**Mini sumo robot for school and club leagues**

**Who needs it and why**
- Schools and robotics clubs that run leagues with their own machines.
- They pay for repairs and do them on a classroom table.

**What it is**
- A small autonomous sumo robot that finds an opponent and pushes it out of the ring. It is sold as a kit.

**Class rules**
- Fits a 100 × 100 mm square; height is free.
- At most 500 g.
- The ring is black with a 25 mm white border. The robot must notice the border and stay inside.

**Performance**
- At least 0.15 m/s on the ring.
- Pushes out an opponent of up to 500 g.
- Sees an opponent 150 mm ahead.
- Takes a 35 N blow low on its front without lasting damage: from ahead in the middle or at a corner, and from below at a corner.

**Power**
- 6 V nominal, from cells that any shop sells.
- 1.5 hours on a set at an average of 3 W.
- One switch cuts all power.

**Use and repair**
- Indoors, dry, with dust and frequent knocks.
- Cells change without disturbing the electronics.
- Parts that wear or break are replaced singly, with hand tools and a soldering iron.

**Volume and cost**
- 500 a year.
- Works cost of the kit: €70 or less, without cells.
- Processes and suppliers are open.

The designer's answer:

## What a bout asks for

The opponent weighs 500 g, or 4.9 N. On a base that slides (friction about 0.4) it resists with 2 N; on good rubber, with up to 4.9 N. The robot can push only as hard as its tyres grip, so weight on the tyres matters more than motor torque. My first mass budget is 345 g, well inside the class limit.

The 35 N blow is about nine times the robot's weight and sizes the front. Cells must give 3 W × 1.5 h = 4.5 Wh, or 1.1 Wh each for four in series. An AAA cell holds about 1.5 Wh at light load and clearly less at 0.75 W, so I use AA.

## Filling a 100 mm square

| Choice | Taken | Rejected | Why |
|---|---|---|---|
| Support | Two wheels and the front edge | Four driven wheels | Two 40 mm wheels a side leave 20 mm for the front, but at 72 rpm they give 0.15 m/s on fresh cells and 0.11 m/s at the end of a set. Two more drives also strain the €70 |
| Drive | Converted standard hobby servo | Bare motor with our own gearbox | Gears and a case need several moulds for 1,000 units a year |
| Cells | Under the floor, 10 mm up | Above the drives, about 52 mm up | 109 g × 42 mm / 410 g raises the centre of mass by 11 mm |
| Frame | Steel sheet | Aluminium of equal thickness | The sheet pieces weigh 130 g in steel and 45 g in aluminium; the lost weight is lost grip |

The servos lie back to back. From case bottom to the wheel's outer face is 46.3 mm, so two need 92.6 mm. With 4.4 mm between them the wheels span 97 mm. The scoop is 97 mm wide.

Height starts at the ground: 2.3 mm clearance, a 16.5 mm cell holder, 2 mm floor and half a 20 mm servo put the axle at least 30.8 mm up. I set it at 33 mm, for 66 mm tyres. The front edge lies 65.3 mm ahead of the axle.

## Grip before torque

The pieces add up to about 410 g before wires, above my budget. The centre of mass is estimated at 15.1 mm ahead of the axle and 26 mm up. The edge then carries 4.0 N × 15.1 / 65.3 = 0.9 N, and the tyres 3.1 N. With friction near 1 the push is about 3 N.

| Each wheel | Needed | Available |
|---|---|---|
| Torque | 1.5 N × 0.034 m = 0.05 N m | 0.09 N m lasting, 0.29 N m at stall |
| Speed | 0.15 m/s | 435°/s × 33 mm = 0.25 m/s |

The tyres slip before the motors stall. Four gear stages give 192:1. At the usual 264:1 the servo turns at 316°/s, or 0.18 m/s, and that falls to 0.18 × 4.4 / 6 = 0.13 m/s at the end of a set. The quicker gearing keeps the same motor, so it still draws 1 A at stall, the full rating of a bridge socket's pin. A reversal from speed briefly draws more, so the pins' heating has to be tested. A bronze bush carries the output shaft, with the wheel's middle about 5 mm outside it; the old potentiometer's spindle guides the inner end. The stop lug and drive key are cut away, so the output turns without end.

## Keeping the nose down

The nose lifts when acceleration passes 15.1 / 26 = 0.58 g. I estimate 0.4 g on a reversal, still to be tested. With the cells on top the limit would be 0.41 g.

A 3 N push met more than 20 mm up still lifts the nose (3 × 0.020 = 0.06 N m, against 4.0 × 0.0151). The strap under the cells therefore dips behind them as a skid, 28 mm behind the axle.

## An edge that really touches

The silicone tyres are stretched on, and stand about 0.7 mm taller than when free. The scoop's two screw slots let it drop 0.8 mm to meet the ring. Its 1.9 mm sheet slopes at 47° and is bevelled underneath to a 0.3 mm land.

A middle blow from ahead bends the chassis where the lip joins the floor: 35 N × 20 mm = 0.70 N m. Beside the slot for the strap's hook the section is 38 × 2 mm (25 mm³), so the stress is 28 MPa. Corner blows add twist.

In 1.52 mm sheet, a blow from below at a corner would bring about 300 MPa to a 3 mm spot at the lip's relief, over the yield of 235 MPa. The chassis is therefore 2 mm thick. Its thicker lip and wider bend set the edge 24 mm ahead of the relief, where the thin sheet had 23.2 mm, so the estimate is 300 × (1.52 / 2)² × 24 / 23.2 = 179 MPa.

## Seeing the border and the opponent

Three reflective sensors sit on the scoop, at the middle and 39.4 mm to each side. Their noses are 0.6 mm behind the edge, so they don't meet the opponent first. At 0.25 m/s the 25 mm border passes in 0.10 s. Braking at 0.4 g takes about 8 mm.

Two infrared detectors stand on the board. Their emitters hang beneath it in metal shields, so the board and shields keep direct light off the detectors. Trimmers set the range.

## Supply and wiring

Two stalled motors at 1 A each and 0.15 A of logic draw about 2.2 A, which pulls the cells down. A step-up converter ahead of the 5 V regulator keeps the controller running. A resettable 2 A fuse and the slide switch come before everything else. The converter and the fuse stand on the board, ahead of the supply terminal.

The supply wires enter the right wall through a grommet, and a cable tie squeezes its sleeve on them. A notch in each servo window lets the motor leads pass as the servo slides in; they plug in at the board's rear corners. Sensor leads rise in sleeved bundles to three plugs along its front.

## Pieces for 500 kits a year

| Piece | Material | Process | What the process asks |
|---|---|---|---|
| Chassis | S235, 2 mm | Laser, four bends, powder coat | Reliefs where bends meet |
| Scoop | S235, 1.9 mm | Laser, one bend, ground bevel, powder coat | One flat blank |
| Cell strap | S235, 0.76 mm | Laser, three bends, powder coat | Constant thickness |
| Posts (4) | Acetal | Sawn bar, milled foot, drilled, tapped | Stock section |
| Board | FR4 | Etched, drilled, soldered | Mostly leaded parts |
| Wheels (2) | ABS | Injection moulded | 1.5° draft, parting through the web |
| Tyres (2) | Silicone | Compression moulded | A groove that strips off the mould |
| Emitter shields (2) | Aluminium 6061-T6 | Turned, anodised | One chucking |

Stamping dies would not pay at 500 chassis. One wheel mould does, because the same wheel fits both sides. Servos, cell holder, sensors, electronic parts, grommet, tie and fasteners are bought.

## Building and mending it

1. Press the clinch nuts and grommet into the chassis, and screw on the cell holder.
2. On each side, fit the front post, slide the servo in from outside, bolt it, then fit the rear post.
3. Screw the soldered board on the posts, plug in the motors, clamp the supply leads in their terminal and fit the wheels.
4. Press three clinch nuts into the scoop and screw the sensors to them. Stand the robot on a flat plate, let the edge touch, and tighten the scoop from the front.
5. Plug in the sensors, load the cells and fit the strap.

To change cells, undo one screw, slide the strap 4 mm sideways and lower it. Tyres, wheels, sensors and socketed chips come off singly. To change a servo, the wheel, board and rear post must come off, and a new servo has to be converted with a soldering iron.

A new clinch nut needs a press, so the kit needs three M3 flange nuts that go in the empty hole of a torn one. The screws already there reach at least 2.8 mm into them, except at the cell holder. Its 6 mm screws would reach only 2.1 mm, so the kit also needs two of 8 mm. None of these spares is in the parts list yet. At the holder's front screw the nut must sit with a corner pointing ahead, and then clears the servos by 0.26 mm. A flange nut at the strap has to be held at each change of cells.

## Check against the brief

The buyer's answer on pushing holds up the release. If beating sliding and lifted opponents isn't enough, the robot needs more grip than the model that follows has, and how to get it within 500 g has to be worked out.

| Target | Verdict |
|---|---|
| 100 × 100 mm | Met: 99 mm long on fitted tyres, 97 mm wide |
| 500 g | Met: about 410 g before wires |
| 0.15 m/s | Met: 0.25 m/s at 6 V, and 0.25 × 4.4 / 6 = 0.18 m/s at the end of a set, at 1.1 V a cell |
| Push out 500 g | Missed against an opponent on equal rubber (3 N against 4.9 N). To be tested on sliding or lifted ones. Ballast over the axle up to 500 g would give only 4.9 − 0.9 = 4.0 N, so I must ask the buyer whether beating sliding and lifted opponents is enough |
| Notice the border | To be tested: at 0.25 m/s the border passes in 0.10 s, and braking takes about 8 mm |
| See 150 mm ahead | To be tested |
| 35 N from ahead | To be tested: 28 MPa for a middle blow; about 160 × (1.52 / 2)² = 92 MPa estimated at a corner, yield 235 MPa |
| 35 N from below at a corner | To be tested: about 179 MPa estimated in a 3 mm spot at the lip's relief, against a yield of 235 MPa |
| 6 V, shop cells | Met: four AA |
| 1.5 h at 3 W | To be tested |
| One switch | Met: the slide switch and the fuse come before every load |
| Cells change without disturbing electronics | Met: one screw and the strap come off under the floor, and the board and its leads stay |
| Single repairs by hand | Met for wearing parts, which come off singly. A torn clinch nut needs a spare flange nut, which must still go into the parts list |
| Indoors, dust and knocks | To be tested: the sheet steel is painted and the gears run in closed cases, but the board is open to dust, and repeated corner blows may crack the lip's relief |
| €70 | Not costed. Served by two converted servos, laser-cut steel and one wheel mould. All pieces, the servos' conversion and a share of the wheel and tyre moulds must be priced before release |

Still open: a high push can tip the robot back 2.5° before the skid lands, which lifts the edge by nearly 3 mm. If an opponent then gets under it, or the sensors lose the border, the skid must sit lower or farther back.

A trade-off I accept: there are no encoders, so turns are timed and vary with the cells and the grip.

design.py (build123d, millimetres) builds the pieces and their assembly, and ends with product, the parts list, where each made piece names the folder of its shop programs. Its other words: bodies: what moves as one, the first standing still; joins: how the copies of a body hold; joints: a tree, each at 0 in the pose drawn; couples: gears, screws, belts and cables; rolls: how it runs on the floor; cables: drawn only; order: each copy with the way it comes from, and how far; show: about six seconds of the product at work; along: threaded on before the wire is fixed; in_place: wound, tied or threaded where it sits; carries: the load of its use; yearly: how many are made in a year; spec: the ratings, loads, sizes and flows of such a product; drives: what moves each axis. Part 1 of 2:

FILE: design.py
"""A mini sumo robot. The scoop leads toward -y; +x is the robot's left; the origin lies on the floor under the axle."""

import math

from build123d import *


BASE = (Align.CENTER, Align.CENTER, Align.MIN)
HANG = (Align.CENTER, Align.CENTER, Align.MAX)
SIDES = (1, -1)  # left, right

# Fasteners: ISO metric M3
M3, M3_CORE = 3, 2.5
M3_CLOSE = 3.2
M3_CLEAR = 3.4
PAN_D, PAN_H = 5.6, 2.4
SUNK_D, SUNK_H = 6.7, 1.85
NUT_AF, NUT_H, LOCK_NUT_H, NUT_FLANGE_D, NUT_FLANGE_T = 5.5, 3, 4.6, 7.6, 0.7
WASHER_D, WASHER_T = 7, 0.5  # captive under the head
EAR_SCREW_L, POST_SCREW_L, SENSOR_SCREW_L, SHORT_SCREW_L = 18, 12, 10, 8
CLINCH_D, CLINCH_H, CLINCH_HOLE, CLINCH_SHANK = 6.3, 1.5, 4.2, 0.9  # self-clinching nut
CLINCH_EDGE = 4.8  # the least distance from its centre to the sheet's edge

# Gearmotor: a standard hobby servo. Its output is the z axis, and its ears bear on z = 0
CASE_L, CASE_W, CASE_WALL = 40.4, 20, 1.2
CASE_X = -10.1  # middle of the case
CASE_TOP, DECK_Z, CAP_Z, CASE_BOTTOM = 10, -3, -21, -26.7
EARS_L, EAR_T, EAR_HOLE = 54.5, 2.5, 4.4
EAR_PITCH = (49.5, 10)
COLLAR_D, COLLAR_TOP, DOME_D = 13, 11.6, 10
SPLINE_D, SPLINE_ROOT, SPLINE_TEETH, SPLINE_TOP = 5.9, 5.3, 25, 15.4  # the 25-tooth servo spline
CASE_SCREW_PITCH, CASE_SCREW_D, CASE_SCREW_L, CASE_SCREW_Z = (35.4, 15), 2, 28, -24.9
LEAD_Z = -22.6
MOTOR_D, MOTOR_L, MOTOR_FACE = 16, 17, DECK_Z - CASE_WALL
MOTOR_BACK = MOTOR_FACE - MOTOR_L
ARMATURE_D, ARMATURE_L = 11, 8
PIN_D, PIN_PLAY = 1.5, 0.06
PINION_PRESS, PINION_FLAT = 0.03, 0.5  # the motor pinion's bore is this much under its shaft, and their flat lies this far from the axis
JOURNAL_D, BUSH_D, BUSH_Z = 6, 8, 8.7
SPINDLE_D, SPINDLE_TOP, OUTPUT_THREAD_END = 4, 7.3, 8.2
BACKLASH = 0.05
# module, pinion's teeth, wheel's teeth, profile shift, the wheel's lower and upper face
STAGES = [(0.3, 13, 51, 0.4, -2.7, -1.5), (0.3, 11, 53, 0.4, 1.5, 2.8), (0.4, 10, 38, 0.4, 3.2, 5.1), (0.5, 12, 32, 0.3, 5.4, 8.6)]
CENTRES = [m * (pinion + wheel) / 2 for m, pinion, wheel, *_ in STAGES]
MIDDLE_PIN_X = -CENTRES[3]
MOTOR_X = MIDDLE_PIN_X - CENTRES[0]
MIDDLE_PIN_Z, END_PIN_Z, PIN_TOP = -5, -0.6, 9.4
EAR_X = [CASE_X - EAR_PITCH[0] / 2, CASE_X + EAR_PITCH[0] / 2]

# Wheel and tyre
TYRE_D, TYRE_T, TYRE_W, WHEEL_W = 66, 1.5, 6.6, 7
AXLE_Z = TYRE_D / 2
RIM_R, RIM_INSIDE_R = TYRE_D / 2 - TYRE_T, 29
RIDGE_H, RIDGE_W = 0.5, 2.4  # keeps the tyre on
TYRE_STRETCH = 0.7  # the bore is 2 % under the rim, so a fitted tyre stands this much taller than it is drawn
WEB_T = 2
CROWN_R, CROWN_H = 10.5, 2
HUB_R, HUB_END, SPLINE_SEAT = 4.8, -3.5, -0.7
SCREW_HOLE_R, SCREW_WELL_R = M3_CLEAR / 2, 3.1
SLOT_R, SLOT_HEAD_R, SLOT_TAIL_R = 20.3, 3.1, 1.9
SLOT_HEAD_ANGLE, SLOT_TAIL_ANGLE = 22, 74
DRAFT = 1.5
WHEEL_CLOCK = 4.5 * 360 / SPLINE_TEETH

# Chassis and scoop: steel sheet, whose weight keeps the tyres and the scoop's edge on the ring
SHEET_T = 2
BEND_R = 1.6
KNEE = SHEET_T + BEND_R
FLOOR_Z = 18.8
FLOOR_TOP = FLOOR_Z + SHEET_T
WALL_IN = 26.9
WALL_OUT = WALL_IN + SHEET_T
WALL_FRONT, WALL_REAR, WALL_TOP = -38.3, 28.5, 46.3
WALL_NOSE, WALL_TAIL = (8, 2.8), (9, 16)  # cut corners, along and down
WINDOW_L, WINDOW_H = CASE_L + 0.5, CASE_W + 0.5  # takes a standard servo
WINDOW_LEDGE = 4  # the servo rests on one at each end of its window
GROMMET_NOTCH, LEAD_NOTCH = (1.2, 7.2), (6.5, 3.6)  # let the servo's grommet and its bent leads pass, along and high
RELIEF, CORNER_R, ROUND_R = 2, 1, 2
TONGUE_HALF = WALL_IN - BEND_R - SHEET_T / 2  # where the servo windows end in the floor
FLOOR_WINDOW = (32, 33, 6)  # lightens the floor between the holder's screws: across, along and corner radius
FLANGE_FACE, FLANGE_TOP = -47.2, 30
SCOOP_T = 1.9
SCOOP_BEND_R = SCOOP_T
CHASSIS_FRONT = FLANGE_FACE + SCOOP_T
LIP_HALF = 29.5
NECK_W = 3  # the round-ended relief between a wall and the lip
NECK_HALF = WALL_IN - BEND_R - NECK_W / 2  # its round end lies in the flat floor
TAB_Y, TAB_HALF, TAB_FOOT = 29, 8, 7  # hangs from the floor's rear edge and carries the cell strap
SCOOP_SCREW_X, SCOOP_SCREW_Z = 24.3, 26
LIP_TOP = SCOOP_SCREW_Z + CLINCH_EDGE  # the lip stands behind the scoop's flange and carries its clinch nuts
SCOOP_SET = (0.8, 0.2)  # how far its slots let the scoop go down and up
SCOOP_SLOT_L, SCOOP_SLOT_Z = M3_CLEAR + sum(SCOOP_SET), SCOOP_SCREW_Z + (SCOOP_SET[0] - SCOOP_SET[1]) / 2
SCOOP_ANGLE, SCOOP_EDGE_Y = 47, -65.3
SCOOP_HALF, SCOOP_FLANGE_HALF = 48.5, 32
SCOOP_SHOULDER, SCOOP_CORNER, SCOOP_TIP_R = 24.6, 4.5, 1.5
SCOOP_LAND, SCOOP_BEVEL = 0.3, 45
SCOOP_EDGE_Z = SCOOP_LAND * math.cos(math.radians(SCOOP_ANGLE))
SCOOP_SLOPE = (FLANGE_FACE - SCOOP_EDGE_Y) / math.cos(math.radians(SCOOP_ANGLE))
SCOOP_KNEE_Z = SCOOP_EDGE_Z + SCOOP_SLOPE * math.sin(math.radians(SCOOP_ANGLE))
BLADE = Location((0, SCOOP_EDGE_Y, SCOOP_EDGE_Z), (SCOOP_ANGLE, 0, 0))  # y runs up the scoop's face

# Floor sensors: QRB1134 housings, measured up the scoop's face
SENSOR_X = [39.4, 0, -39.4]
SENSOR_W, SENSOR_NOSE_W, SENSOR_T = 17.8, 10, 5.3
SENSOR_NOSE, SENSOR_WAIST, SENSOR_BACK = 6.5, 15.5, 22.5
SENSOR_SCREW, SENSOR_BOSS_R = 19.5, 3.2
SENSOR_SLOT = 3  # its upper end bears on the screw, so a sensor can't be set ahead of the edge
SENSOR_LEG_X = 5.6

# Posts and board
POST_W = 6.35
POST_THREAD, POST_DRILL, POST_MOUTH = 8, 10.5, 3.8
SPIGOT_D, SPIGOT_L, SPIGOT_INSET, SPIGOT_LEAD, SPIGOT_HOLE = 2.4, 1.1, 1.8, 0.3, 2.6  # locates the post's foot in the floor
POST_HEEL = 1.8  # chamfer that clears the wall's bend
POST_X = WALL_IN - POST_W / 2
BOARD_Z, BOARD_T = 61, 1.6
BOARD_HOLE = 4.8  # takes up 1 degree on the bent walls and the posts' play
BOARD_TOP = BOARD_Z + BOARD_T
BOARD_HALF, BOARD_FRONT, BOARD_REAR = 35.5, -49, 27
POST_L = BOARD_Z - FLOOR_TOP
POSTS = [(side * POST_X, y) for side in SIDES for y in EAR_X]
SPIGOTS = [(side * (POST_X - SPIGOT_INSET), y) for side in SIDES for y in EAR_X]
EAR_Z = [AXLE_Z - EAR_PITCH[1] / 2, AXLE_Z + EAR_PITCH[1] / 2]
WALL_HOLES = [M3_CLEAR, M3_CLOSE]  # the close upper hole and the spigot keep the post upright

# Parts that stand on the board: headers of 2.54 pitch with 0.64 square pins
PITCH, HEADER_PIN, HEADER_GRIP, TAIL = 2.54, 0.64, 0.6, 3
SOCKET_H, EXPANSION_H, PROGRAM_H, PLUG_H, PIN_DEPTH = 8.5, 11, 13.5, 8.4, 6
CONTROLLER, CONTROLLER_WAYS, BRIDGES, BRIDGE_WAYS = (13, -9), 28, [(27, 4), (27, -11.5)], 8
DIP_ROWS, DIP_LEG, DIP_SOCKET_W, DIP_SOCKET_H, DIP_W, DIP_H, DIP_LIFT = 7.62, (0.26, 0.46), 9.8, 4.2, 6.4, 3.3, 0.6  # 300 mil dual in-line
SENSOR_SOCKETS = [(26.2, -42), (0, -42), (-26.2, -42)]
DETECTORS = [(side * 14, -43.5) for side in SIDES]
DETECTOR_LEGS = [((k - 1.5) * PITCH / 2, (-1) ** k * PITCH / 4) for k in range(4)]
DETECTOR_SIZE, DETECTOR_LIFT = (4.6, 2.4, 5), 5
TRIMMERS, TRIMMER_SIZE, TRIMMER_FEET = [(side * 11, -36) for side in SIDES], (9.5, 4.8, 9.6), 0.4
EMITTERS = [(side * 12.5, -31.5) for side in SIDES]
EMITTER_DROP, EMITTER_REACH = 6.4, 3  # axis under the board, flange ahead of the leads
LED_D, LED_L, LED_FLANGE_D, LED_FLANGE_T = 5, 8.6, 5.8, 1  # 5 mm lamp
SHIELD_D, SHIELD_L, SHIELD_BORE, SHIELD_MOUTH, SHIELD_CONE, SHIELD_EDGE = 7.6, 7.6, 5.3, 6.6, 60, 0.3
MOTOR_HEADERS = [(side * 30.8, 22.5) for side in SIDES]
MOTOR_HEADER_H, MOTOR_PLUG_H = 3.3, 12.7
EXPANSION_SOCKET, PROGRAM_SOCKET, LONG_SOCKET_WAYS = (18, 20.2), (18, 24), 7
TERMINAL, TERMINAL_WAYS, TERMINAL_SIZE, TERMINAL_ENTRY_Z = (-9.7, 21.3), 4, (20.3, 8, 11.5), 4
REGULATOR, REGULATOR_LIFT = (-26, 1), 2.5
FUSE, FUSE_SIZE, FUSE_LIFT, FUSE_PITCH = (-12, 8), (11, 3, 12), 1.5, 2 * PITCH
CONVERTER, CONVERTER_SIZE, COIL_SIZE = (-14, 0), (8.2, 1.6, 13), (4, 2.4, 4)
TO220_W, TO220_BODY_H, TO220_H, TO220_T, TO220_TAB = 10.2, 9, 15.4, 4.5, 1.3
SINK_W, SINK_DEPTH, SINK_H, SINK_T, SINK_SLOT = 12.2, 7.2, 16.3, 0.9, 1.6
BUTTON, BUTTON_LEGS, BUTTON_SIZE, BUTTON_CAP, BUTTON_TRAVEL = (6, 13.4), (6.5, 4.5), (6, 6, 3.6), (5.6, 8.4, 14), 0.25  # the cap's diameter, foot and top
SWITCH, SWITCH_SIZE, SWITCH_PITCH, SWITCH_TRAVEL, LEVER = (-12, -14), (6.6, 12.7, 6.4), 4.7, 2.2, (3, 3.6, 4)

# Cell holder: four IEC LR6 cells lie across, open to the floor
CELL_D, CELL_L, CELL_NIP_D, CELL_NIP_H = 14.3, 50.3, 5.1, 1.2
HOLDER_W, HOLDER_L, HOLDER_H, HOLDER_WALL, HOLDER_FLOOR = 58, 63, 16.5, 1.5, 1.9
HOLDER_Y = -10
CELL_PITCH, CELL_BED_D = 15, 14.7
CELL_DROP = HOLDER_FLOOR + CELL_BED_D / 2
CELLS = [((k - 1.5) * CELL_PITCH, 1 if k % 2 else -1) for k in range(4)]  # place along the holder, and the way that plus points
HOLDER_SCREW_Y = [HOLDER_Y + CELLS[k][0] for k in (0, 3)]
EYELET_D, EYELET_BORE, EYELET_FLANGE, EYELET_T, CONTACT_T = 3.6, 2.8, 5.4, 0.4, 0.6
CELL_PLUS_X = HOLDER_W / 2 - HOLDER_WALL - CONTACT_T

# Cell strap: hooks into the floor ahead of the holder, runs under the cells, and dips behind them as the tail skid
STRAP_T, STRAP_HALF = 0.76, TAB_HALF
STRAP_BEND_R = STRAP_T
STRAP_Y = HOLDER_Y - HOLDER_L / 2 - 0.3  # the front leg's inner face
STRAP_Z = FLOOR_Z - CELL_DROP - CELL_BED_D / 2  # the face under the cells
STRAP_SHOULDER, STRAP_SCREW_Z, STRAP_END = 18, 12, 16.5
HOOK_HALF, HOOK_REACH, HOOK_H, HOOK_Z = 3, 4, 3.5, FLOOR_TOP + 0.35
HOOK_SLOT = (-HOOK_HALF - HOOK_REACH - 0.4, HOOK_HALF + 0.4, STRAP_Y + 0.8, FLOOR_Z + KNEE + 1.2)  # from x, to x, from y in the floor, to z in the lip
SKID_GAP, SKID_SLOPE = 0.5, 10

# Wiring
WIRE_D, ARCH_R = 1.2, 4
WIRE_GAP = 0.67  # from a bundle's middle to each wire's
LEG_D, LEG_BORE, BOOT_TOP = 3.4, 2.9, (-48.7, 36.5)
BOOT_LEAN, ARCH_RISE, BUNDLE_LAY = [3, 3, 12], [2.7, 0.3, 1.4], [-1, 1, -1]  # left, middle and right bundle
SLEEVE_D, SLEEVE_BORE, SLEEVE_L = 4.1, 3.5, 7
GROMMET_Y, GROMMET_Z, GROMMET_HOLE, GROMMET_BORE, GROMMET_D, GROMMET_LIP, GROMMET_TAIL = 23.5, 28, 5, 3, 8, 1.5, 4  # in the right wall
GROMMET_DEPTH = SHEET_T + GROMMET_LIP + GROMMET_TAIL
TIE_W, TIE_T, TIE_HEAD, TIE_SQUEEZE = 2.5, 1, 4, 0.4


def row(ways, pitch=PITCH):
    return [((k - (ways - 1) / 2) * pitch, 0) for k in range(ways)]


def dip_legs(ways):
    return [(side * DIP_ROWS / 2, y) for side in SIDES for y, _ in row(ways // 2)]


def on_board(place, turn=0):
    return Location((*place, BOARD_TOP), (0, 0, turn))


# ---------------------------------------------------------------- Made pieces


def make_chassis():
    """A channel with a servo window in each wall, a lip in front and a tab behind. The floor's underside is z = 0."""
    top, axle, lip_top = WALL_TOP - FLOOR_Z, AXLE_Z - FLOOR_Z, LIP_TOP - FLOOR_Z
    with BuildPart() as chassis:
        with BuildSketch(Plane.XZ.offset(-WALL_REAR)):
            with Locations((0, top)):
                RectangleRounded(2 * WALL_OUT, 2 * top, KNEE)
                RectangleRounded(2 * WALL_IN, 2 * (top - SHEET_T), BEND_R, mode=Mode.SUBTRACT)
        extrude(amount=WALL_REAR - WALL_FRONT)
        with BuildSketch(Plane.YZ) as wall:
            Polygon((WALL_FRONT, 0), (WALL_REAR, 0), (WALL_REAR, top - WALL_TAIL[1]), (WALL_REAR - WALL_TAIL[0], top),
                    (WALL_FRONT + WALL_NOSE[0], top), (WALL_FRONT, top - WALL_NOSE[1]), align=None)
            fillet([v for v in wall.vertices() if v.Y > 0], ROUND_R)
        extrude(amount=WALL_OUT, both=True, mode=Mode.INTERSECT)
        with BuildSketch(Plane.YZ):
            with Locations((CASE_X, axle)):
                RectangleRounded(WINDOW_L, WINDOW_H, CORNER_R)
            with Locations((CASE_X + WINDOW_L / 2, axle)):
                Rectangle(2 * GROMMET_NOTCH[0], GROMMET_NOTCH[1])
                SlotOverall(2 * LEAD_NOTCH[0], LEAD_NOTCH[1])
            for z, d in zip(EAR_Z, WALL_HOLES):
                with Locations(*[(y, z - FLOOR_Z) for y in EAR_X]):
                    Circle(d / 2)
        extrude(amount=WALL_OUT, both=True, mode=Mode.SUBTRACT)
        # Between their ledges the windows run down through the bends
        with BuildSketch():
            with Locations(*[(side * WALL_OUT, CASE_X) for side in SIDES]):
                RectangleRounded(2 * (WALL_OUT - TONGUE_HALF), WINDOW_L - 2 * WINDOW_LEDGE, CORNER_R)
        extrude(amount=axle, mode=Mode.SUBTRACT)
        with BuildSketch(Plane.YZ):
            with Locations((GROMMET_Y, GROMMET_Z - FLOOR_Z)):
                Circle(GROMMET_HOLE / 2)
        extrude(amount=-WALL_OUT, mode=Mode.SUBTRACT)
        # The lip for the scoop is bent up over its whole width
        with BuildSketch(Plane.YZ):
            with Locations((0, top)):
                RectangleRounded(-2 * CHASSIS_FRONT, 2 * top, KNEE)
                RectangleRounded(-2 * (CHASSIS_FRONT + SHEET_T), 2 * (top - SHEET_T), BEND_R, mode=Mode.SUBTRACT)
            Polygon((CHASSIS_FRONT, 0), (WALL_FRONT, 0), (WALL_FRONT, lip_top), (CHASSIS_FRONT, lip_top), align=None, mode=Mode.INTERSECT)
        extrude(amount=LIP_HALF, both=True)
        fillet(chassis.edges().filter_by(Axis.Y).filter_by_position(Axis.Z, lip_top - 0.01, lip_top + 0.01), ROUND_R)
        with BuildSketch():
            with Locations(*[(side * LIP_HALF, WALL_FRONT - NECK_W / 2) for side in SIDES]):
                SlotOverall(2 * (LIP_HALF - NECK_HALF), NECK_W)
        extrude(amount=SHEET_T, mode=Mode.SUBTRACT)
        with BuildSketch(Plane.XZ.offset(-CHASSIS_FRONT)):
            with Locations(*[(side * SCOOP_SCREW_X, SCOOP_SCREW_Z - FLOOR_Z) for side in SIDES]):
                Circle(CLINCH_HOLE / 2)
        extrude(amount=-SHEET_T, mode=Mode.SUBTRACT)
        # Slot for the cell strap's hook, and the tab for its screw
        with Locations((HOOK_SLOT[0], CHASSIS_FRONT, 0)):
            Box(HOOK_SLOT[1] - HOOK_SLOT[0], HOOK_SLOT[2] - CHASSIS_FRONT, HOOK_SLOT[3] - FLOOR_Z, align=Align.MIN, mode=Mode.SUBTRACT)
        root, drop = TAB_Y - KNEE, FLOOR_TOP - TAB_FOOT
        with BuildSketch():
            with Locations((0, root)):
                Rectangle(2 * (TAB_HALF + RELIEF), KNEE, align=(Align.CENTER, Align.MIN))
            with Locations(*[(side * (TAB_HALF + RELIEF / 2), root) for side in SIDES]):
                SlotOverall(2 * RELIEF, RELIEF, rotation=90)
        extrude(amount=SHEET_T, mode=Mode.SUBTRACT)
        with BuildSketch(Plane.YZ):
            with Locations((0, SHEET_T - drop)):
                RectangleRounded(2 * TAB_Y, 2 * drop, KNEE)
                RectangleRounded(2 * (TAB_Y - SHEET_T), 2 * (drop - SHEET_T), BEND_R, mode=Mode.SUBTRACT)
            Polygon((root, SHEET_T - drop), (TAB_Y, SHEET_T - drop), (TAB_Y, SHEET_T), (root, SHEET_T), align=None, mode=Mode.INTERSECT)
        extrude(amount=TAB_HALF, both=True)
        fillet(chassis.edges().filter_by(Axis.Y).group_by(Axis.Z)[0], ROUND_R)
        with BuildSketch(Plane.XZ.offset(-TAB_Y)):
            with Locations((0, STRAP_SCREW_Z - FLOOR_Z)):
                Circle(CLINCH_HOLE / 2)
        extrude(amount=SHEET_T, mode=Mode.SUBTRACT)
        with BuildSketch():
            with Locations((0, HOLDER_Y)):
                RectangleRounded(*FLOOR_WINDOW)
        extrude(amount=SHEET_T, mode=Mode.SUBTRACT)
        with Locations(*[(0, y, SHEET_T) for y in HOLDER_SCREW_Y]):
            Hole(CLINCH_HOLE / 2, SHEET_T)
        with Locations(*[(x, y, SHEET_T) for x, y in SPIGOTS]):
            Hole(SPIGOT_HOLE / 2, SHEET_T)
    return chassis.part


def make_scoop():
    """The blade's face is z = 0 and its edge the x axis; the flange stands upright on the robot."""
    fold = math.radians(90 - SCOOP_ANGLE)
    rise = FLANGE_TOP - SCOOP_KNEE_Z
    flange = Plane((0, SCOOP_SLOPE, 0), x_dir=(1, 0, 0), z_dir=(0, -math.sin(fold), math.cos(fold)))
    tangent = SCOOP_BEND_R * math.tan(fold / 2)
    with BuildPart() as scoop:
        with BuildSketch() as blade:
            half = [(SCOOP_HALF, 0), (SCOOP_HALF, SCOOP_SHOULDER - SCOOP_CORNER), (SCOOP_HALF - SCOOP_CORNER, SCOOP_SHOULDER),
                    (SCOOP_FLANGE_HALF, SCOOP_SHOULDER), (SCOOP_FLANGE_HALF, SCOOP_SLOPE - tangent)]
            Polygon(*half, *[(-x, y) for x, y in half[::-1]], align=None)
            fillet([v for v in blade.vertices() if 0 < v.Y <= SCOOP_SHOULDER + 0.01], CORNER_R)
            fillet(blade.vertices().group_by(Axis.Y)[0], SCOOP_TIP_R)
            with Locations(*[(x, SENSOR_SCREW) for x in SENSOR_X]):
                Circle(CLINCH_HOLE / 2, mode=Mode.SUBTRACT)
        extrude(amount=-SCOOP_T)
        revolve(scoop.faces().sort_by(Axis.Y)[-1], Axis((0, SCOOP_SLOPE - tangent, SCOOP_BEND_R), (1, 0, 0)), math.degrees(fold))
        with BuildSketch(flange) as top:
            with Locations((0, (tangent + rise) / 2)):
                Rectangle(2 * SCOOP_FLANGE_HALF, rise - tangent)
            fillet(top.vertices().group_by(Axis.Y)[-1], ROUND_R)
            with Locations(*[(side * SCOOP_SCREW_X, SCOOP_SLOT_Z - SCOOP_KNEE_Z) for side in SIDES]):
                SlotOverall(SCOOP_SLOT_L, M3_CLEAR, rotation=90, mode=Mode.SUBTRACT)  # sets the edge on the floor
        extrude(amount=-SCOOP_T)
        # The edge is bevelled underneath and slides on the ring
        with BuildSketch(Plane.YZ):
            Polygon((0, -SCOOP_LAND), (0, -SCOOP_T), ((SCOOP_T - SCOOP_LAND) / math.tan(math.radians(SCOOP_BEVEL)), -SCOOP_T), align=None)
        extrude(amount=SCOOP_HALF, both=True, mode=Mode.SUBTRACT)
    return scoop.part


def strap_line():
    """The corners of the cell strap's centre line as (y, z), from the hook under the cells and over the skid to the rear end."""
    front, rear, bed = STRAP_Y - STRAP_T / 2, TAB_Y + STRAP_T / 2, STRAP_Z - STRAP_T / 2
    heel = SKID_GAP + STRAP_T + STRAP_BEND_R - (STRAP_BEND_R + STRAP_T / 2) * math.tan(math.radians(90 + SKID_SLOPE) / 2)
    return [(front, HOOK_Z + HOOK_H), (front, bed), (rear - (bed - heel) / math.tan(math.radians(SKID_SLOPE)), bed), (rear, heel), (rear, STRAP_END)]


def make_cell_strap():
    """Its hook goes up through the floor and slides to the left over it; one screw behind then locks it. It is drawn in the robot's frame"""
    with BuildPart() as strap:
        with BuildSketch(Plane.YZ):
            with BuildLine():
                FilletPolyline(*strap_line(), radius=STRAP_BEND_R + STRAP_T / 2)
            trace(line_width=STRAP_T)
        extrude(amount=STRAP_HALF, both=True)
        fillet([e for e in strap.edges().filter_by(Axis.Y) if abs(e.center().Z - STRAP_END) < 0.01], ROUND_R)
        with BuildSketch(Plane.XZ) as outline:
            tip, top = HOOK_HALF + HOOK_REACH, HOOK_Z + HOOK_H
            Polygon((-STRAP_HALF, 0), (STRAP_HALF, 0), (STRAP_HALF, STRAP_SHOULDER), (HOOK_HALF, STRAP_SHOULDER), (HOOK_HALF, HOOK_Z), (tip, HOOK_Z), (tip, top),
                    (-HOOK_HALF, top), (-HOOK_HALF, STRAP_SHOULDER), (-STRAP_HALF, STRAP_SHOULDER), align=None)
            fillet([v for v in outline.vertices() if v.Y > 0 and abs(v.X - HOOK_HALF) > 0.01], CORNER_R)
        extrude(amount=HOLDER_L, both=True, mode=Mode.INTERSECT)
        with Locations(Location((0, TAB_Y + STRAP_T, STRAP_SCREW_Z), (-90, 0, 0))):
            Hole(M3_CLEAR / 2, STRAP_T)
    return strap.part


def make_post():
    """It stands on the floor at z = 0 with its +x face on the wall. A servo's lower ear screw runs into its thread, and the upper one through it to a nut."""
    with BuildPart() as post:
        Box(POST_W, POST_W, POST_L, align=BASE)
        chamfer(post.edges().group_by(Axis.Z)[0].sort_by(Axis.X)[-1], POST_HEEL)
        with Locations((-SPIGOT_INSET, 0, 0)):
            Cylinder(SPIGOT_D / 2, SPIGOT_L, align=HANG)
        chamfer(post.edges().sort_by(Axis.Z)[0], SPIGOT_LEAD)
        for z, d in zip(EAR_Z, (M3, M3_CLOSE)):
            with Locations(Location((POST_W / 2, 0, z - FLOOR_TOP), (0, 90, 0))):
                CounterSinkHole(d / 2, POST_MOUTH / 2, POST_W, counter_sink_angle=90)
        with Locations((0, 0, POST_L)):
            CounterSinkHole(M3 / 2, POST_MOUTH / 2, POST_THREAD, counter_sink_angle=90)
            Hole(M3_CORE / 2, POST_DRILL)
    return post.part


def spline_outline(play, turn):
    """The servo spline's section, with a tooth at that angle."""
    step = 360 / SPLINE_TEETH
    flanks = [(-0.4, SPLINE_ROOT), (-0.12, SPLINE_D), (0.12, SPLINE_D), (0.4, SPLINE_ROOT)]
    points = [Vector(d / 2 + play, 0).rotate(Axis.Z, turn + (k + part) * step) for k in range(SPLINE_TEETH) for part, d in flanks]
    return Face(Wire.make_polygon(points))


def slot_outline():
    """One comma-shaped slot of the wheel's web."""
    head, tail = SLOT_HEAD_ANGLE, SLOT_TAIL_ANGLE
    middle, width = (head + tail) / 2, (SLOT_HEAD_R + SLOT_TAIL_R) / 2

    def at(angle, out=0, ahead=0):
        return Vector(SLOT_R + out, ahead).rotate(Axis.Z, angle)

    arcs = [(at(head, SLOT_HEAD_R), at(middle, width), at(tail, SLOT_TAIL_R)), (at(tail, SLOT_TAIL_R), at(tail, 0, SLOT_TAIL_R), at(tail, -SLOT_TAIL_R)),
            (at(tail, -SLOT_TAIL_R), at(middle, -width), at(head, -SLOT_HEAD_R)), (at(head, -SLOT_HEAD_R), at(head, 0, -SLOT_HEAD_R), at(head, SLOT_HEAD_R))]
    return Face(Wire([Edge.make_three_point_arc(*arc) for arc in arcs]))


def rim_profile(wide):
    """The rim's outside as (radius, z), from the inner face over the ridge to the outer face."""
    edge = RIM_R - (wide - RIDGE_W) / 2 * math.tan(math.radians(DRAFT))
    half = [(RIM_R + RIDGE_H - 0.03, RIDGE_W / 2 - RIDGE_H), (RIM_R, RIDGE_W / 2), (edge, wide / 2)]
    return [*[(r, -z) for r, z in half[::-1]], (RIM_R + RIDGE_H, 0), *half]


def make_wheel():
    """The web's middle is z = 0, and +z faces outward."""
    web, face = WEB_T / 2, WHEEL_W / 2
    lean = math.tan(math.radians(DRAFT))
    rim_mouth = RIM_INSIDE_R + (face - web) * lean
    with BuildPart() as wheel:
        with BuildSketch(Plane.XZ) as section:
            Polygon((SCREW_HOLE_R, HUB_END), (HUB_R + HUB_END * lean, HUB_END), (HUB_R, 0), (CROWN_R - 2, 0), (CROWN_R - 0.5, -web),
                    (RIM_INSIDE_R, -web), (rim_mouth, -face), *rim_profile(WHEEL_W), (rim_mouth, face), (RIM_INSIDE_R, web),
                    (CROWN_R + 0.5, web), (CROWN_R - 1, CROWN_H), (SCREW_WELL_R + 0.1, CROWN_H), (SCREW_WELL_R, web), (SCREW_HOLE_R, web), align=None)
            fillet([v for v in section.vertices() if abs(v.X - RIM_INSIDE_R) < 0.2 or abs(v.X - HUB_R) < 0.01], 0.6)
            fillet([v for v in section.vertices() if abs(v.X - CROWN_R) < 2.1], 1.5)
        revolve(axis=Axis.Z)
        slot = slot_outline()
        for outline in (slot, slot.mirror(Plane.XZ), slot.mirror(Plane.YZ), slot.rotate(Axis.Z, 180)):
            extrude(outline, amount=WEB_T, both=True, mode=Mode.SUBTRACT)
        # Socket for the 25-tooth servo spline, with its lead-in
        extrude(spline_outline(0.03, -WHEEL_CLOCK).translate((0, 0, HUB_END)), amount=SPLINE_SEAT - HUB_END, dir=(0, 0, 1), mode=Mode.SUBTRACT)
        with Locations((0, 0, HUB_END)):
            Cone(SPLINE_D / 2 + 0.2, SPLINE_D / 2 - 0.4, 0.6, align=BASE, mode=Mode.SUBTRACT)
    return wheel.part


def make_tyre():
    with BuildPart() as tyre:
        with BuildSketch(Plane.XZ) as section:
            Polygon(*[(r - TYRE_STRETCH, z) for r, z in rim_profile(TYRE_W)[::-1]], (TYRE_D / 2, -TYRE_W / 2), (TYRE_D / 2, TYRE_W / 2), align=None)
            fillet(section.vertices().group_by(Axis.X)[-1], 0.6)
        revolve(axis=Axis.Z)
    return tyre.part


def make_emitter_shield():
    """Keeps the emitter's light off its detector. It stands on the lamp's flange at z = 0."""
    cone = (SHIELD_MOUTH - SHIELD_BORE) / 2 / math.tan(math.radians(SHIELD_CONE / 2))
    with BuildPart() as shield:
        with BuildSketch(Plane.XZ):
            Polygon((SHIELD_BORE / 2, 0), (SHIELD_D / 2, 0), (SHIELD_D / 2, SHIELD_L - SHIELD_EDGE), (SHIELD_D / 2 - SHIELD_EDGE, SHIELD_L),
                    (SHIELD_MOUTH / 2, SHIELD_L), (SHIELD_BORE / 2, SHIELD_L - cone), align=None)
        revolve(axis=Axis.Z)
    return shield.part


def lead_holes():
    """Where the legs of chips, sockets, sensors, trimmers, terminal, fuse, converter, regulator and switches pass through the board, and the drill for each."""
    groups = [([CONTROLLER], dip_legs(CONTROLLER_WAYS), 0.8), (BRIDGES, dip_legs(BRIDGE_WAYS), 0.8),
              (SENSOR_SOCKETS, row(4), 1), (DETECTORS, DETECTOR_LEGS, 0.6), (EMITTERS, row(2), 0.9), (MOTOR_HEADERS, row(2), 1.2),
              (TRIMMERS, row(3), 0.8), ([BUTTON], [(u * BUTTON_LEGS[0] / 2, v * BUTTON_LEGS[1] / 2) for u in SIDES for v in SIDES], 1.1),
              ([EXPANSION_SOCKET, PROGRAM_SOCKET], row(LONG_SOCKET_WAYS), 1), ([TERMINAL], row(TERMINAL_WAYS, 2 * PITCH), 1.3),
              ([FUSE], row(2, FUSE_PITCH), 1.1), ([CONVERTER], row(3), 1.1), ([REGULATOR], [(0, y) for y, _ in row(3)], 1.1), ([SWITCH], [(0, y) for y, _ in row(3, SWITCH_PITCH)], 1.6)]
    return [(x + u, y + v, drill) for places, legs, drill in groups for x, y in places for u, v in legs]


def make_board():
    with BuildPart() as board:
        with BuildSketch():
            with Locations((0, (BOARD_FRONT + BOARD_REAR) / 2)):
                Rectangle(2 * BOARD_HALF, BOARD_REAR - BOARD_FRONT)
            with Locations(*POSTS):
                Circle(BOARD_HOLE / 2, mode=Mode.SUBTRACT)
            for x, y, drill in lead_holes():
                with Locations((x, y)):
                    Circle(drill / 2, mode=Mode.SUBTRACT)
        extrude(amount=BOARD_T)
    return board.part


# ---------------------------------------------------------------- The converted servo, bought

CASE_SCREWS = [(CASE_X + u * CASE_SCREW_PITCH[0] / 2, v * CASE_SCREW_PITCH[1] / 2) for u in SIDES for v in SIDES]


def case_shell(low, high, room_low, room_high):
    """A length of the servo's case, hollow between its four screw columns."""
    with BuildPart() as shell:
        with BuildSketch(Plane.XY.offset(low)):
            with Locations((CASE_X, 0)):
                RectangleRounded(CASE_L, CASE_W, 1.2)
        extrude(amount=high - low)
        chamfer(shell.edges().filter_by(Plane.XY), 0.2)
        with BuildSketch(Plane.XY.offset(room_low)):
            with Locations((CASE_X, 0)):
                Rectangle(CASE_L - 2 * CASE_WALL, CASE_W - 2 * CASE_WALL)
            with Locations(*CASE_SCREWS):
                Circle(2, mode=Mode.SUBTRACT)
        extrude(amount=room_high - room_low, mode=Mode.SUBTRACT)
    return shell.part


def make_gear_cover():
    with BuildPart() as cover:
        add(case_shell(DECK_Z, CASE_TOP, DECK_Z, CASE_TOP - CASE_WALL))
        with BuildSketch():
            with Locations((CASE_X, 0)):
                RectangleRounded(EARS_L, CASE_W - 0.6, 1.6)
                Rectangle(CASE_L - 1, CASE_W, mode=Mode.SUBTRACT)
                with GridLocations(*EAR_PITCH, 2, 2):
                    Circle(EAR_HOLE / 2, mode=Mode.SUBTRACT)
        extrude(amount=EAR_T)
        with BuildSketch(Plane.XZ):
            for way in SIDES:
                root = CASE_X + way * CASE_L / 2
                with BuildLine():
                    Polyline((root, EAR_T), (CASE_X + way * (EARS_L / 2 - 1), EAR_T), (root, EAR_T + 2), close=True)
                make_face()
        extrude(amount=0.6, both=True)
        with BuildSketch(Plane.XY.offset(CASE_TOP)):
            Circle(COLLAR_D / 2)
            with Locations((MIDDLE_PIN_X + 2, 0)):
                Circle(DOME_D / 2)
        extrude(amount=COLLAR_TOP - CASE_TOP)
        with Locations((0, 0, COLLAR_TOP)):
            Hole(JOURNAL_D / 2 + 0.2, 4)
        with Locations((0, 0, COLLAR_TOP - 0.6)):
            Cylinder(BUSH_D / 2, 4, align=HANG, mode=Mode.SUBTRACT)
        with Locations((MOTOR_X, 0, STAGES[3][4])):
            Cylinder(1.8, CASE_TOP - STAGES[3][4], align=BASE)
        with Locations((MOTOR_X, 0, PIN_TOP), (MIDDLE_PIN_X, 0, PIN_TOP)):
            Cylinder(PIN_D / 2, 5, align=HANG, mode=Mode.SUBTRACT)
        with Locations(*[(x, y, DECK_Z) for x, y in CASE_SCREWS]):
            Cylinder(CASE_SCREW_D / 2, 8, align=BASE, mode=Mode.SUBTRACT)
    return cover.part


def make_middle_case():
    with BuildPart() as case:
        add(case_shell(CAP_Z, DECK_Z, CAP_Z, MOTOR_FACE))
        # Motor pocket, and the seat of the old potentiometer
        with Locations((MOTOR_X, 0, MOTOR_FACE)):
            Cylinder(MOTOR_D / 2 + 1, 12, align=HANG)
            Cylinder(MOTOR_D / 2, 12, align=HANG, mode=Mode.SUBTRACT)
        with Locations((0, 0, MOTOR_FACE)):
            Box(12, 12, 3, align=HANG)
            Box(10, 10, 3, align=HANG, mode=Mode.SUBTRACT)
        with Locations((MIDDLE_PIN_X, 0, DECK_Z + 0.2)):
            Cylinder(1.5, 3, align=HANG)
        with Locations((MOTOR_X, 0, DECK_Z)):
            Hole(2.5, CASE_WALL)
        with Locations((0, 0, DECK_Z)):
            Hole(SPINDLE_D / 2, CASE_WALL)
        # A bridge over the pinion carries the end pin
        with Locations((MOTOR_X, 0, DECK_Z)):
            Box(3, 10, STAGES[1][4] - 0.1 - DECK_Z, align=BASE)
            Box(3, 6.6, 1.9, align=BASE, mode=Mode.SUBTRACT)
        with Locations((MOTOR_X, 0, END_PIN_Z), (MIDDLE_PIN_X, 0, MIDDLE_PIN_Z)):
            Cylinder(PIN_D / 2, 5, align=BASE, mode=Mode.SUBTRACT)
        with Locations(*[(x, y, DECK_Z) for x, y in CASE_SCREWS]):
            Hole(CASE_SCREW_D / 2 + 0.1)
    return case.part


def make_bottom_cap():
    with BuildPart() as cap:
        add(case_shell(CASE_BOTTOM, CAP_Z, CASE_BOTTOM + CASE_WALL, CAP_Z))
        with Locations((MOTOR_X - 5, 0, CASE_BOTTOM)):
            Box(1.2, 8, MOTOR_BACK - CASE_BOTTOM, align=BASE)  # holds the motor in its pocket
        with Locations(*[Location((x, y, CASE_BOTTOM), (180, 0, 0)) for x, y in CASE_SCREWS]):
            CounterBoreHole(CASE_SCREW_D / 2 + 0.1, 1.85, CASE_SCREW_Z - CASE_BOTTOM)
        with Locations((CASE_X + CASE_L / 2, 0, LEAD_Z)):
            Box(4, 5, 2 * (CAP_Z - LEAD_Z), mode=Mode.SUBTRACT)
    return cap.part


def make_case_screw():
    with BuildPart() as screw:
        Cylinder(CASE_SCREW_D / 2, CASE_SCREW_L, align=HANG)
        Cylinder(1.75, 1.4, align=BASE)
        fillet(screw.edges().sort_by(Axis.Z)[-1], 0.6)
        with Locations(*[Location((0, 0, 1.4), (0, 0, turn)) for turn in (0, 90)]):
            Box(2, 0.45, 0.9, align=HANG, mode=Mode.SUBTRACT)
    return screw.part


def make_lead_grommet():
    high = 2 * (CAP_Z - LEAD_Z)
    with BuildPart() as grommet:
        with Locations((CASE_X + (CASE_L - CASE_WALL) / 2, 0, LEAD_Z)):
            Box(CASE_WALL, 5, high)
            with Locations(*[(way * (CASE_WALL / 2 + 0.4), 0, 0) for way in SIDES]):
                Box(0.8, 6.4, high)
        with BuildSketch(Plane.YZ):
            with Locations((0, LEAD_Z)):
                SlotOverall(2 * WIRE_D + 0.5, WIRE_D + 0.3)
        extrude(amount=CASE_L, mode=Mode.SUBTRACT)
    return grommet.part


def make_motor_stator():
    """Steel can with two ferrite magnets and the front bearing."""
    with BuildPart() as can:
        with Locations((MOTOR_X, 0, MOTOR_FACE)):
            Cylinder(MOTOR_D / 2, MOTOR_L, align=HANG)
            Cylinder(2.5, 1, align=BASE)
            with Locations((0, 0, -0.6)):
                Cylinder(MOTOR_D / 2 - 0.5, MOTOR_L, align=HANG, mode=Mode.SUBTRACT)
            Cylinder((PIN_D + PIN_PLAY) / 2, 4, mode=Mode.SUBTRACT)
        with BuildSketch(Plane.XY.offset(MOTOR_FACE - 2)):
            with Locations((MOTOR_X, 0)):
                Circle(MOTOR_D / 2 - 0.4)
                Circle(ARMATURE_D / 2 + 0.3, mode=Mode.SUBTRACT)
                Rectangle(4, MOTOR_D, mode=Mode.SUBTRACT)
        extrude(amount=-ARMATURE_L - 2)
    return can.part


def make_motor_end_bell():
    """Rear bearing, two brushes and their solder tags."""
    with BuildPart() as bell:
        with Locations((MOTOR_X, 0, MOTOR_BACK)):
            Cylinder(MOTOR_D / 2 - 0.5, 1.5, align=BASE)
            Cylinder((PIN_D + PIN_PLAY) / 2, 4, mode=Mode.SUBTRACT)
            with GridLocations(0, 10, 1, 2):
                Box(2, 0.4, 2.4, align=HANG)
                Box(2, 0.8, 3.2, align=BASE)
            with Locations(*[(side * 1.55, side * 2.2, 2) for side in SIDES]):
                Box(0.1, 6, 1.2, align=BASE)
            with Locations(*[(side * 1.2, side * 5, 0) for side in SIDES]):
                Box(0.8, 0.8, 3.2, align=BASE)
    return bell.part


def make_motor_rotor():
    """Shaft, wound three-pole armature and commutator."""
    with BuildPart() as rotor:
        with BuildSketch(Plane.XY.offset(MOTOR_FACE - 3)):
            Circle(ARMATURE_D / 2)
            with PolarLocations(ARMATURE_D / 2, 3):
                Rectangle(6, 1.2, mode=Mode.SUBTRACT)
        extrude(amount=-ARMATURE_L)
        with Locations((0, 0, MOTOR_FACE - 3 - ARMATURE_L / 2)):
            with PolarLocations(3, 3, start_angle=60):
                Box(2.4, 4, ARMATURE_L + 3)
        with Locations((0, 0, MOTOR_BACK + 1.6)):
            Cylinder(1.47, MOTOR_L - 2.3, align=BASE)
        with Locations((0, 0, MOTOR_BACK)):
            Cylinder(PIN_D / 2, STAGES[0][5] + 0.1 - MOTOR_BACK, align=BASE)
        with Locations((PINION_FLAT, 0, STAGES[0][4] - 0.2)):
            Box(PIN_D, PIN_D, 3, align=(Align.MIN, Align.CENTER, Align.MIN), mode=Mode.SUBTRACT)
    return rotor.part


def make_suppressor():
    """100 nF across the motor's tags."""
    with BuildPart() as capacitor:
        with Locations((MOTOR_X, 0, MOTOR_BACK - 1.6)):
            Cylinder(2, 1.6)
            fillet(capacitor.edges().filter_by(GeomType.CIRCLE), 0.6)
            Cylinder(0.25, 9.6, rotation=(90, 0, 0))
    return capacitor.part


def gear_outline(module, teeth, shift, turn):
    """Involute teeth of 20 degrees, the first one pointing at that angle."""
    pressure = math.radians(20)
    pitch = module * teeth / 2
    base, root, tip = pitch * math.cos(pressure), pitch - module * (1.25 - shift), pitch + module * (1 + shift)
    start = max(base, root)

    def point(tooth, flank, radius):
        angle = math.acos(base / max(radius, base))
        half = (math.pi / 2 + 2 * shift * math.tan(pressure) - BACKLASH / 2 / module) / teeth + math.tan(pressure) - pressure - math.tan(angle) + angle
        return Vector(radius, 0).rotate(Axis.Z, turn + tooth * 360 / teeth + flank * math.degrees(half))

    edges = []
    for k in range(teeth):
        for flank in SIDES:
            edges.append(Edge.make_three_point_arc(*[point(k, flank, r) for r in (start, (start + tip) / 2, tip)]))
            if start > root:
                edges.append(Edge.make_line(point(k, flank, root), point(k, flank, start)))
        edges += [Edge.make_line(point(k, -1, tip), point(k, 1, tip)), Edge.make_line(point(k, 1, root), point(k + 1, -1, root))]
    return Face(Wire(edges))


def pinion_outline(stage, toward, z):
    module, teeth, _, shift, *_ = STAGES[stage]
    return gear_outline(module, teeth, shift, toward).translate((0, 0, z))


def wheel_outline(stage, toward):
    module, _, teeth, shift, low, _ = STAGES[stage]
    return gear_outline(module, teeth, -shift, toward + 180 / teeth).translate((0, 0, low))


def make_motor_pinion():
    low, high = STAGES[0][4:]
    with BuildPart() as pinion:
        extrude(pinion_outline(0, 0, low - 0.2), amount=high - low + 0.3, dir=(0, 0, 1))
        with BuildSketch(Plane.XY.offset(low - 1)):
            Circle((PIN_D - PINION_PRESS) / 2)
            with Locations((PINION_FLAT, 0)):
                Rectangle(PIN_D, PIN_D, align=(Align.MIN, Align.CENTER), mode=Mode.SUBTRACT)
        extrude(amount=high - low + 2, mode=Mode.SUBTRACT)
    return pinion.part


def compound_gear(stage, toward, top):
    """The wheel of one stage under the pinion of the next."""
    low, high = STAGES[stage][4:]
    with BuildPart() as gear:
        extrude(wheel_outline(stage, toward[0]), amount=high - low, dir=(0, 0, 1))
        extrude(pinion_outline(stage + 1, toward[1], high), amount=top - high, dir=(0, 0, 1))
        Cylinder((PIN_D + PIN_PLAY) / 2, 30, mode=Mode.SUBTRACT)
    return gear.part


def make_first_gear():
    return compound_gear(0, (180, 180), STAGES[2][4] - 0.1)


def make_second_gear():
    return compound_gear(1, (0, 0), STAGES[3][4] - 0.1)


def make_third_gear():
    return compound_gear(2, (180, 0), BUSH_Z)


def make_output_gear():
    """Its stop lug and the potentiometer's drive key are cut away, so it turns without end."""
    low, high = STAGES[3][4:]
    with BuildPart() as gear:
        extrude(wheel_outline(3, 180), amount=high - low, dir=(0, 0, 1))
        with Locations((0, 0, low)):
            Cylinder(JOURNAL_D / 2, COLLAR_TOP + 0.2 - low, align=BASE)
            Cylinder(2.7, 2.4, align=HANG)
        extrude(spline_outline(0, 0).translate((0, 0, COLLAR_TOP)), amount=SPLINE_TOP - COLLAR_TOP, dir=(0, 0, 1))
        with Locations((0, 0, SPLINE_TOP)):
            Hole(M3 / 2, SPLINE_TOP - OUTPUT_THREAD_END)
        with Locations((0, 0, SPINDLE_TOP + 0.1)):
            Cylinder((SPINDLE_D + PIN_PLAY) / 2, 5, align=HANG, mode=Mode.SUBTRACT)
    return gear.part


def make_output_bush():
    with BuildPart() as bush:
        with BuildSketch(Plane.XY.offset(BUSH_Z)):
            Circle(BUSH_D / 2)
            Circle((JOURNAL_D + PIN_PLAY) / 2, mode=Mode.SUBTRACT)
        extrude(amount=COLLAR_TOP - 0.6 - BUSH_Z)
    return bush.part


def make_output_spindle():
    """The unwired potentiometer stays in as the output gear's inner bearing."""
    with BuildPart() as spindle:
        with Locations((0, 0, MOTOR_FACE)):
            Box(10, 10, 5.5, align=HANG)
            Cylinder(SPINDLE_D / 2, SPINDLE_TOP - MOTOR_FACE, align=BASE)
    return spindle.part


def gear_pin(low):
    with BuildPart() as pin:
        with Locations((0, 0, low)):
            Cylinder(PIN_D / 2, PIN_TOP - low, align=BASE)
        chamfer(pin.edges().filter_by(GeomType.CIRCLE), 0.15)
    return pin.part


def make_middle_pin():
    return gear_pin(MIDDLE_PIN_Z)


def make_end_pin():
    return gear_pin(END_PIN_Z)


# ---------------------------------------------------------------- Supply, bought


def make_cell_holder():
    """The floor's back is z = 0, and the tray hangs below it."""
    inside = HOLDER_W - 2 * HOLDER_WALL
    with BuildPart() as tray:
        Box(HOLDER_W, HOLDER_L, HOLDER_H, align=HANG)
        fillet(tray.edges().filter_by(Axis.Z), 1.5)
        # Each bed closes a little past its cell's middle, which keeps the cell in
        with BuildSketch(Plane.YZ):
            with Locations(*[(y, -CELL_DROP) for y, _ in CELLS]):
                Circle(CELL_BED_D / 2)
                Rectangle(CELL_D - 0.6, HOLDER_H, align=(Align.CENTER, Align.MAX))
        extrude(amount=inside / 2, both=True, mode=Mode.SUBTRACT)
        with Locations((0, 0, -HOLDER_FLOOR)):
            Box(22, HOLDER_L - 2 * HOLDER_WALL - 0.5, HOLDER_H, align=HANG, mode=Mode.SUBTRACT)
            with GridLocations(inside - 8, 0, 2, 1):
                Box(8, HOLDER_L - 2 * HOLDER_WALL - 0.5, HOLDER_H, align=HANG, mode=Mode.SUBTRACT)
        with Locations((0, 0, -CELL_DROP)):
            Box(22, HOLDER_L, HOLDER_H, align=HANG, mode=Mode.SUBTRACT)
        with BuildSketch(Plane.YZ):
            with Locations(*[(y, -CELL_DROP) for y, _ in CELLS]):
                Circle(EYELET_D / 2)
        extrude(amount=HOLDER_W, both=True, mode=Mode.SUBTRACT)
        with Locations(*[Location((0, y - HOLDER_Y, -HOLDER_FLOOR), (180, 0, 0)) for y in HOLDER_SCREW_Y]):
            CounterSinkHole(M3_CLOSE / 2, SUNK_D / 2, HOLDER_FLOOR, counter_sink_angle=90)
    return tray.part


def make_holder_contacts():
    """Eight eyelets, three links that put the cells in series, and two solder tags."""
    wall = HOLDER_W / 2 - HOLDER_WALL
    with BuildPart() as contacts:
        with Locations(*[Location((side * wall, y, -CELL_DROP), (0, 90 * side, 0)) for side in SIDES for y, _ in CELLS]):
            Cylinder(EYELET_FLANGE / 2, CONTACT_T, align=HANG)
            Cylinder(EYELET_D / 2, HOLDER_WALL, align=BASE)
            with Locations((0, 0, HOLDER_WALL)):
                Cylinder(EYELET_FLANGE / 2, EYELET_T, align=BASE)
            Cylinder(EYELET_BORE / 2, HOLDER_WALL + EYELET_T, align=BASE, mode=Mode.SUBTRACT)
        with Locations(*[(side * (wall - 0.15), y, -CELL_DROP) for side, y in ((1, -CELL_PITCH), (-1, 0), (1, CELL_PITCH))]):
            Box(0.3, CELL_PITCH, 2)
        with Locations(*[(-HOLDER_W / 2 - EYELET_T / 2, CELLS[k][0], EYELET_BORE / 2 + 0.2 - CELL_DROP) for k in (0, 3)]):
            Box(EYELET_T, 2.6, 4, align=BASE)
    return contacts.part


def make_holder_spring():
    """A conical coil on the eyelet at z = 0. It is 7 long when free and presses with 5 N; it is drawn 0.2 into the cell's base."""
    wire, high = 0.6, 2 * CELL_PLUS_X - CELL_L + 0.2
    coil = Helix(pitch=(high - wire) / 3, height=high - wire, radius=2.2, center=(0, 0, wire / 2), cone_angle=35)
    with BuildPart() as spring:
        with BuildSketch(Plane(coil @ 0, z_dir=coil % 0)):
            Circle(wire / 2)
        sweep(path=coil, is_frenet=True)
    return spring.part


def make_cell():
    with BuildPart() as cell:
        Cylinder(CELL_D / 2, CELL_L - CELL_NIP_H, align=BASE)
        chamfer(cell.edges().filter_by(GeomType.CIRCLE), 0.4)
        Cylinder(CELL_NIP_D / 2, CELL_L, align=BASE)
    return cell.part


# ---------------------------------------------------------------- Sensors and board parts, bought


def make_floor_sensor():
    """Emitter and phototransistor look down the scoop from a wedge-shaped housing."""
    half = [(SENSOR_NOSE_W / 2, SENSOR_NOSE), (SENSOR_W / 2, SENSOR_WAIST), (SENSOR_W / 2, SENSOR_BACK)]
    with BuildPart() as sensor:
        with BuildSketch():
            Polygon((0, SENSOR_NOSE + 1), *half, *[(-x, y) for x, y in half[::-1]], align=None)
            with Locations((0, SENSOR_BACK - 1)):
                Circle(SENSOR_BOSS_R)
            with Locations((0, SENSOR_SCREW - SENSOR_SLOT / 2)):
                SlotCenterToCenter(SENSOR_SLOT, M3_CLOSE, rotation=90, mode=Mode.SUBTRACT)
        extrude(amount=SENSOR_T)
        with Locations(*[Location((side * SENSOR_NOSE_W / 4, SENSOR_NOSE + 0.5, SENSOR_T / 2), (90, -12 * side, 0)) for side in SIDES]):
            Cylinder(1.5, 2, mode=Mode.SUBTRACT)
    return sensor.part


def leg_path(side, lean):
    """A sleeved pair of wires, from the back of the middle floor sensor up to where the bundle starts."""
    start = BLADE * Location((side * SENSOR_LEG_X, SENSOR_BACK, SENSOR_T / 2))
    points = [start.position, (side * 3.4 + 0.4 * lean, FLANGE_FACE - 2.4, 26), (side * WIRE_GAP + lean, *BOOT_TOP)]
    return Edge.make_spline([Vector(p) for p in points], [start.y_axis.direction, Vector(0, 0, 1)])


def lead_boot(lean):
    with BuildPart() as boot:
        for d, mode in ((LEG_D, Mode.ADD), (LEG_BORE, Mode.SUBTRACT)):
            for side in SIDES:
                path = leg_path(side, lean)
                with BuildSketch(Plane(path @ 0, z_dir=path % 0)):
                    Circle(d / 2)
                sweep(path=path, mode=mode)
    return boot.part


def make_lead_boot():
    return lead_boot(BOOT_LEAN[0])


def make_right_lead_boot():
    return lead_boot(BOOT_LEAN[2])


def make_sleeve():
    with BuildPart() as sleeve:
        Cylinder(SLEEVE_D / 2, SLEEVE_L, align=BASE)
        Cylinder(SLEEVE_BORE / 2, SLEEVE_L, align=BASE, mode=Mode.SUBTRACT)
    return sleeve.part


def dip_socket(ways):
    long = ways // 2 * PITCH
    with BuildPart() as socket:
        Box(DIP_SOCKET_W, long, DIP_SOCKET_H, align=BASE)
        Box(DIP_ROWS - PITCH, long - 3, DIP_SOCKET_H, align=BASE, mode=Mode.SUBTRACT)
        with Locations(*dip_legs(ways)):
            Box(*DIP_LEG, TAIL, align=HANG)
            with Locations((0, 0, DIP_SOCKET_H)):
                Box(*[size - 0.04 for size in DIP_LEG], TAIL + 0.5, align=HANG, mode=Mode.SUBTRACT)
    return socket.part

def dip_chip(ways):
    """Its legs' shoulders stand on z = 0, and the notch at pin 1 faces +y."""
    long, knee = ways // 2 * PITCH - 0.8, DIP_LIFT + DIP_H / 2
    with BuildPart() as chip:
        with Locations((0, 0, DIP_LIFT)):
            Box(DIP_W, long, DIP_H, align=BASE)
        chamfer(chip.edges().filter_by(Plane.XY), 0.3)
        with Locations((0, long / 2, DIP_LIFT + DIP_H)):
            Hole(0.9, 0.8)
        with Locations(*[(0, y, knee) for y, _ in row(ways // 2)]):
            Box(DIP_ROWS, 1.4, DIP_LEG[0], align=HANG)
        with Locations(*dip_legs(ways)):
            Box(DIP_LEG[0], 1.4, knee, align=BASE)
            Box(*DIP_LEG, TAIL, align=HANG)
    return chip.part


def make_controller_socket():
    return dip_socket(CONTROLLER_WAYS)


def make_controller():
    return dip_chip(CONTROLLER_WAYS)


def make_bridge_socket():
    return dip_socket(BRIDGE_WAYS)


def make_bridge():
    return dip_chip(BRIDGE_WAYS)


def socket_strip(ways, high):
    with BuildPart() as strip:
        Box(ways * PITCH, PITCH, high, align=BASE)
        with Locations(*row(ways)):
            Box(HEADER_PIN, 0.4, TAIL, align=HANG)
        with Locations(*[(x, y, high) for x, y in row(ways)]):
            Box(HEADER_GRIP, HEADER_GRIP, PIN_DEPTH + 0.5, align=HANG, mode=Mode.SUBTRACT)
            Cone(0.25, 0.9, 0.6, align=HANG, mode=Mode.SUBTRACT)
    return strip.part


def make_sensor_socket():
    return socket_strip(4, SOCKET_H)


def make_expansion_socket():
    return socket_strip(LONG_SOCKET_WAYS, EXPANSION_H)


def make_program_socket():
    return socket_strip(LONG_SOCKET_WAYS, PROGRAM_H)


def make_sensor_plug():
    """Four pins in a bar, each with a sleeve over its soldered wire."""
    with BuildPart() as plug:
        Box(4 * PITCH, PITCH, PITCH, align=BASE)
        with BuildSketch():
            with Locations(*row(4)):
                RectangleRounded(PITCH - 0.15, PITCH - 0.15, 0.8)
        extrude(amount=PLUG_H)
        with Locations(*row(4)):
            Box(HEADER_PIN, HEADER_PIN, PIN_DEPTH, align=HANG)
    return plug.part


def make_motor_header():
    with BuildPart() as header:
        Box(2 * PITCH, 5.8, MOTOR_HEADER_H, align=BASE)
        with Locations((0, 2.2, 0)):
            Box(2 * PITCH, 1.4, 10, align=BASE)  # the wall that keys the plug
        with Locations(*[(x, y, -TAIL) for x, y in row(2)]):
            Box(HEADER_PIN, HEADER_PIN, TAIL + MOTOR_HEADER_H + PIN_DEPTH, align=BASE)
    return header.part


def make_motor_plug():
    with BuildPart() as plug:
        with Locations((0, -0.5, 0)):
            Box(2 * PITCH + 0.4, 3.9, MOTOR_PLUG_H, align=BASE)
        with Locations(*row(2)):
            Box(HEADER_GRIP, HEADER_GRIP, PIN_DEPTH + 0.5, align=BASE, mode=Mode.SUBTRACT)
        with Locations(*[(x, -2.45, 4) for x, _ in row(2)]):
            Box(1.2, 0.8, 4, mode=Mode.SUBTRACT)
    return plug.part


def make_detector():
    wide, thick, high = DETECTOR_SIZE
    with BuildPart() as detector:
        with Locations((0, 0, DETECTOR_LIFT)):
            Box(wide, thick, high, align=BASE)
        chamfer(detector.edges(), 0.2)
        with Locations((0, 0.3 - thick / 2, DETECTOR_LIFT + high * 0.6)):
            Sphere(0.8)
        with Locations(*[(x, y, -TAIL) for x, y in DETECTOR_LEGS]):
            Box(0.4, 0.4, TAIL + DETECTOR_LIFT, align=BASE)
    return detector.part


def make_trimmer():
    """An upright trimmer, set from above by the screw at its corner."""
    wide, thick, high = TRIMMER_SIZE
    with BuildPart() as trimmer:
        Box(wide, thick, high + TRIMMER_FEET, align=BASE)
        chamfer(trimmer.edges().group_by(Axis.Z)[-1], 0.1)
        Box(wide - 2, thick, TRIMMER_FEET, align=BASE, mode=Mode.SUBTRACT)
        with Locations((1.25 - wide / 2, thick / 2 - 1.25, high + TRIMMER_FEET + 1.5)):
            Cylinder(1.1, 1.5, align=HANG)
            Box(2.4, 0.55, 0.75, align=HANG, mode=Mode.SUBTRACT)
        with Locations(*[(x, y, TRIMMER_FEET) for x, y in row(3)]):
            Cylinder(0.25, TAIL + TRIMMER_FEET, align=HANG)
    return trimmer.part


def make_button_body():
    with BuildPart() as body:
        Box(*BUTTON_SIZE, align=BASE)
        with Locations((0, 0, BUTTON_SIZE[2])):
            Hole(1.8, 1)
        with GridLocations(*BUTTON_LEGS, 2, 2):
            with Locations((0, 0, -TAIL)):
                Box(0.7, 0.7, TAIL + 2, align=BASE)
    return body.part


def make_button_cap():
    d, foot, top = BUTTON_CAP
    with BuildPart() as cap:
        with Locations((0, 0, top)):
            Cylinder(d / 2, top - foot, align=HANG)
            fillet(cap.edges().sort_by(Axis.Z)[-1], 1.5)
            Cylinder(1.75, top - BUTTON_SIZE[2] + 1 - BUTTON_TRAVEL, align=HANG)
    return cap.part
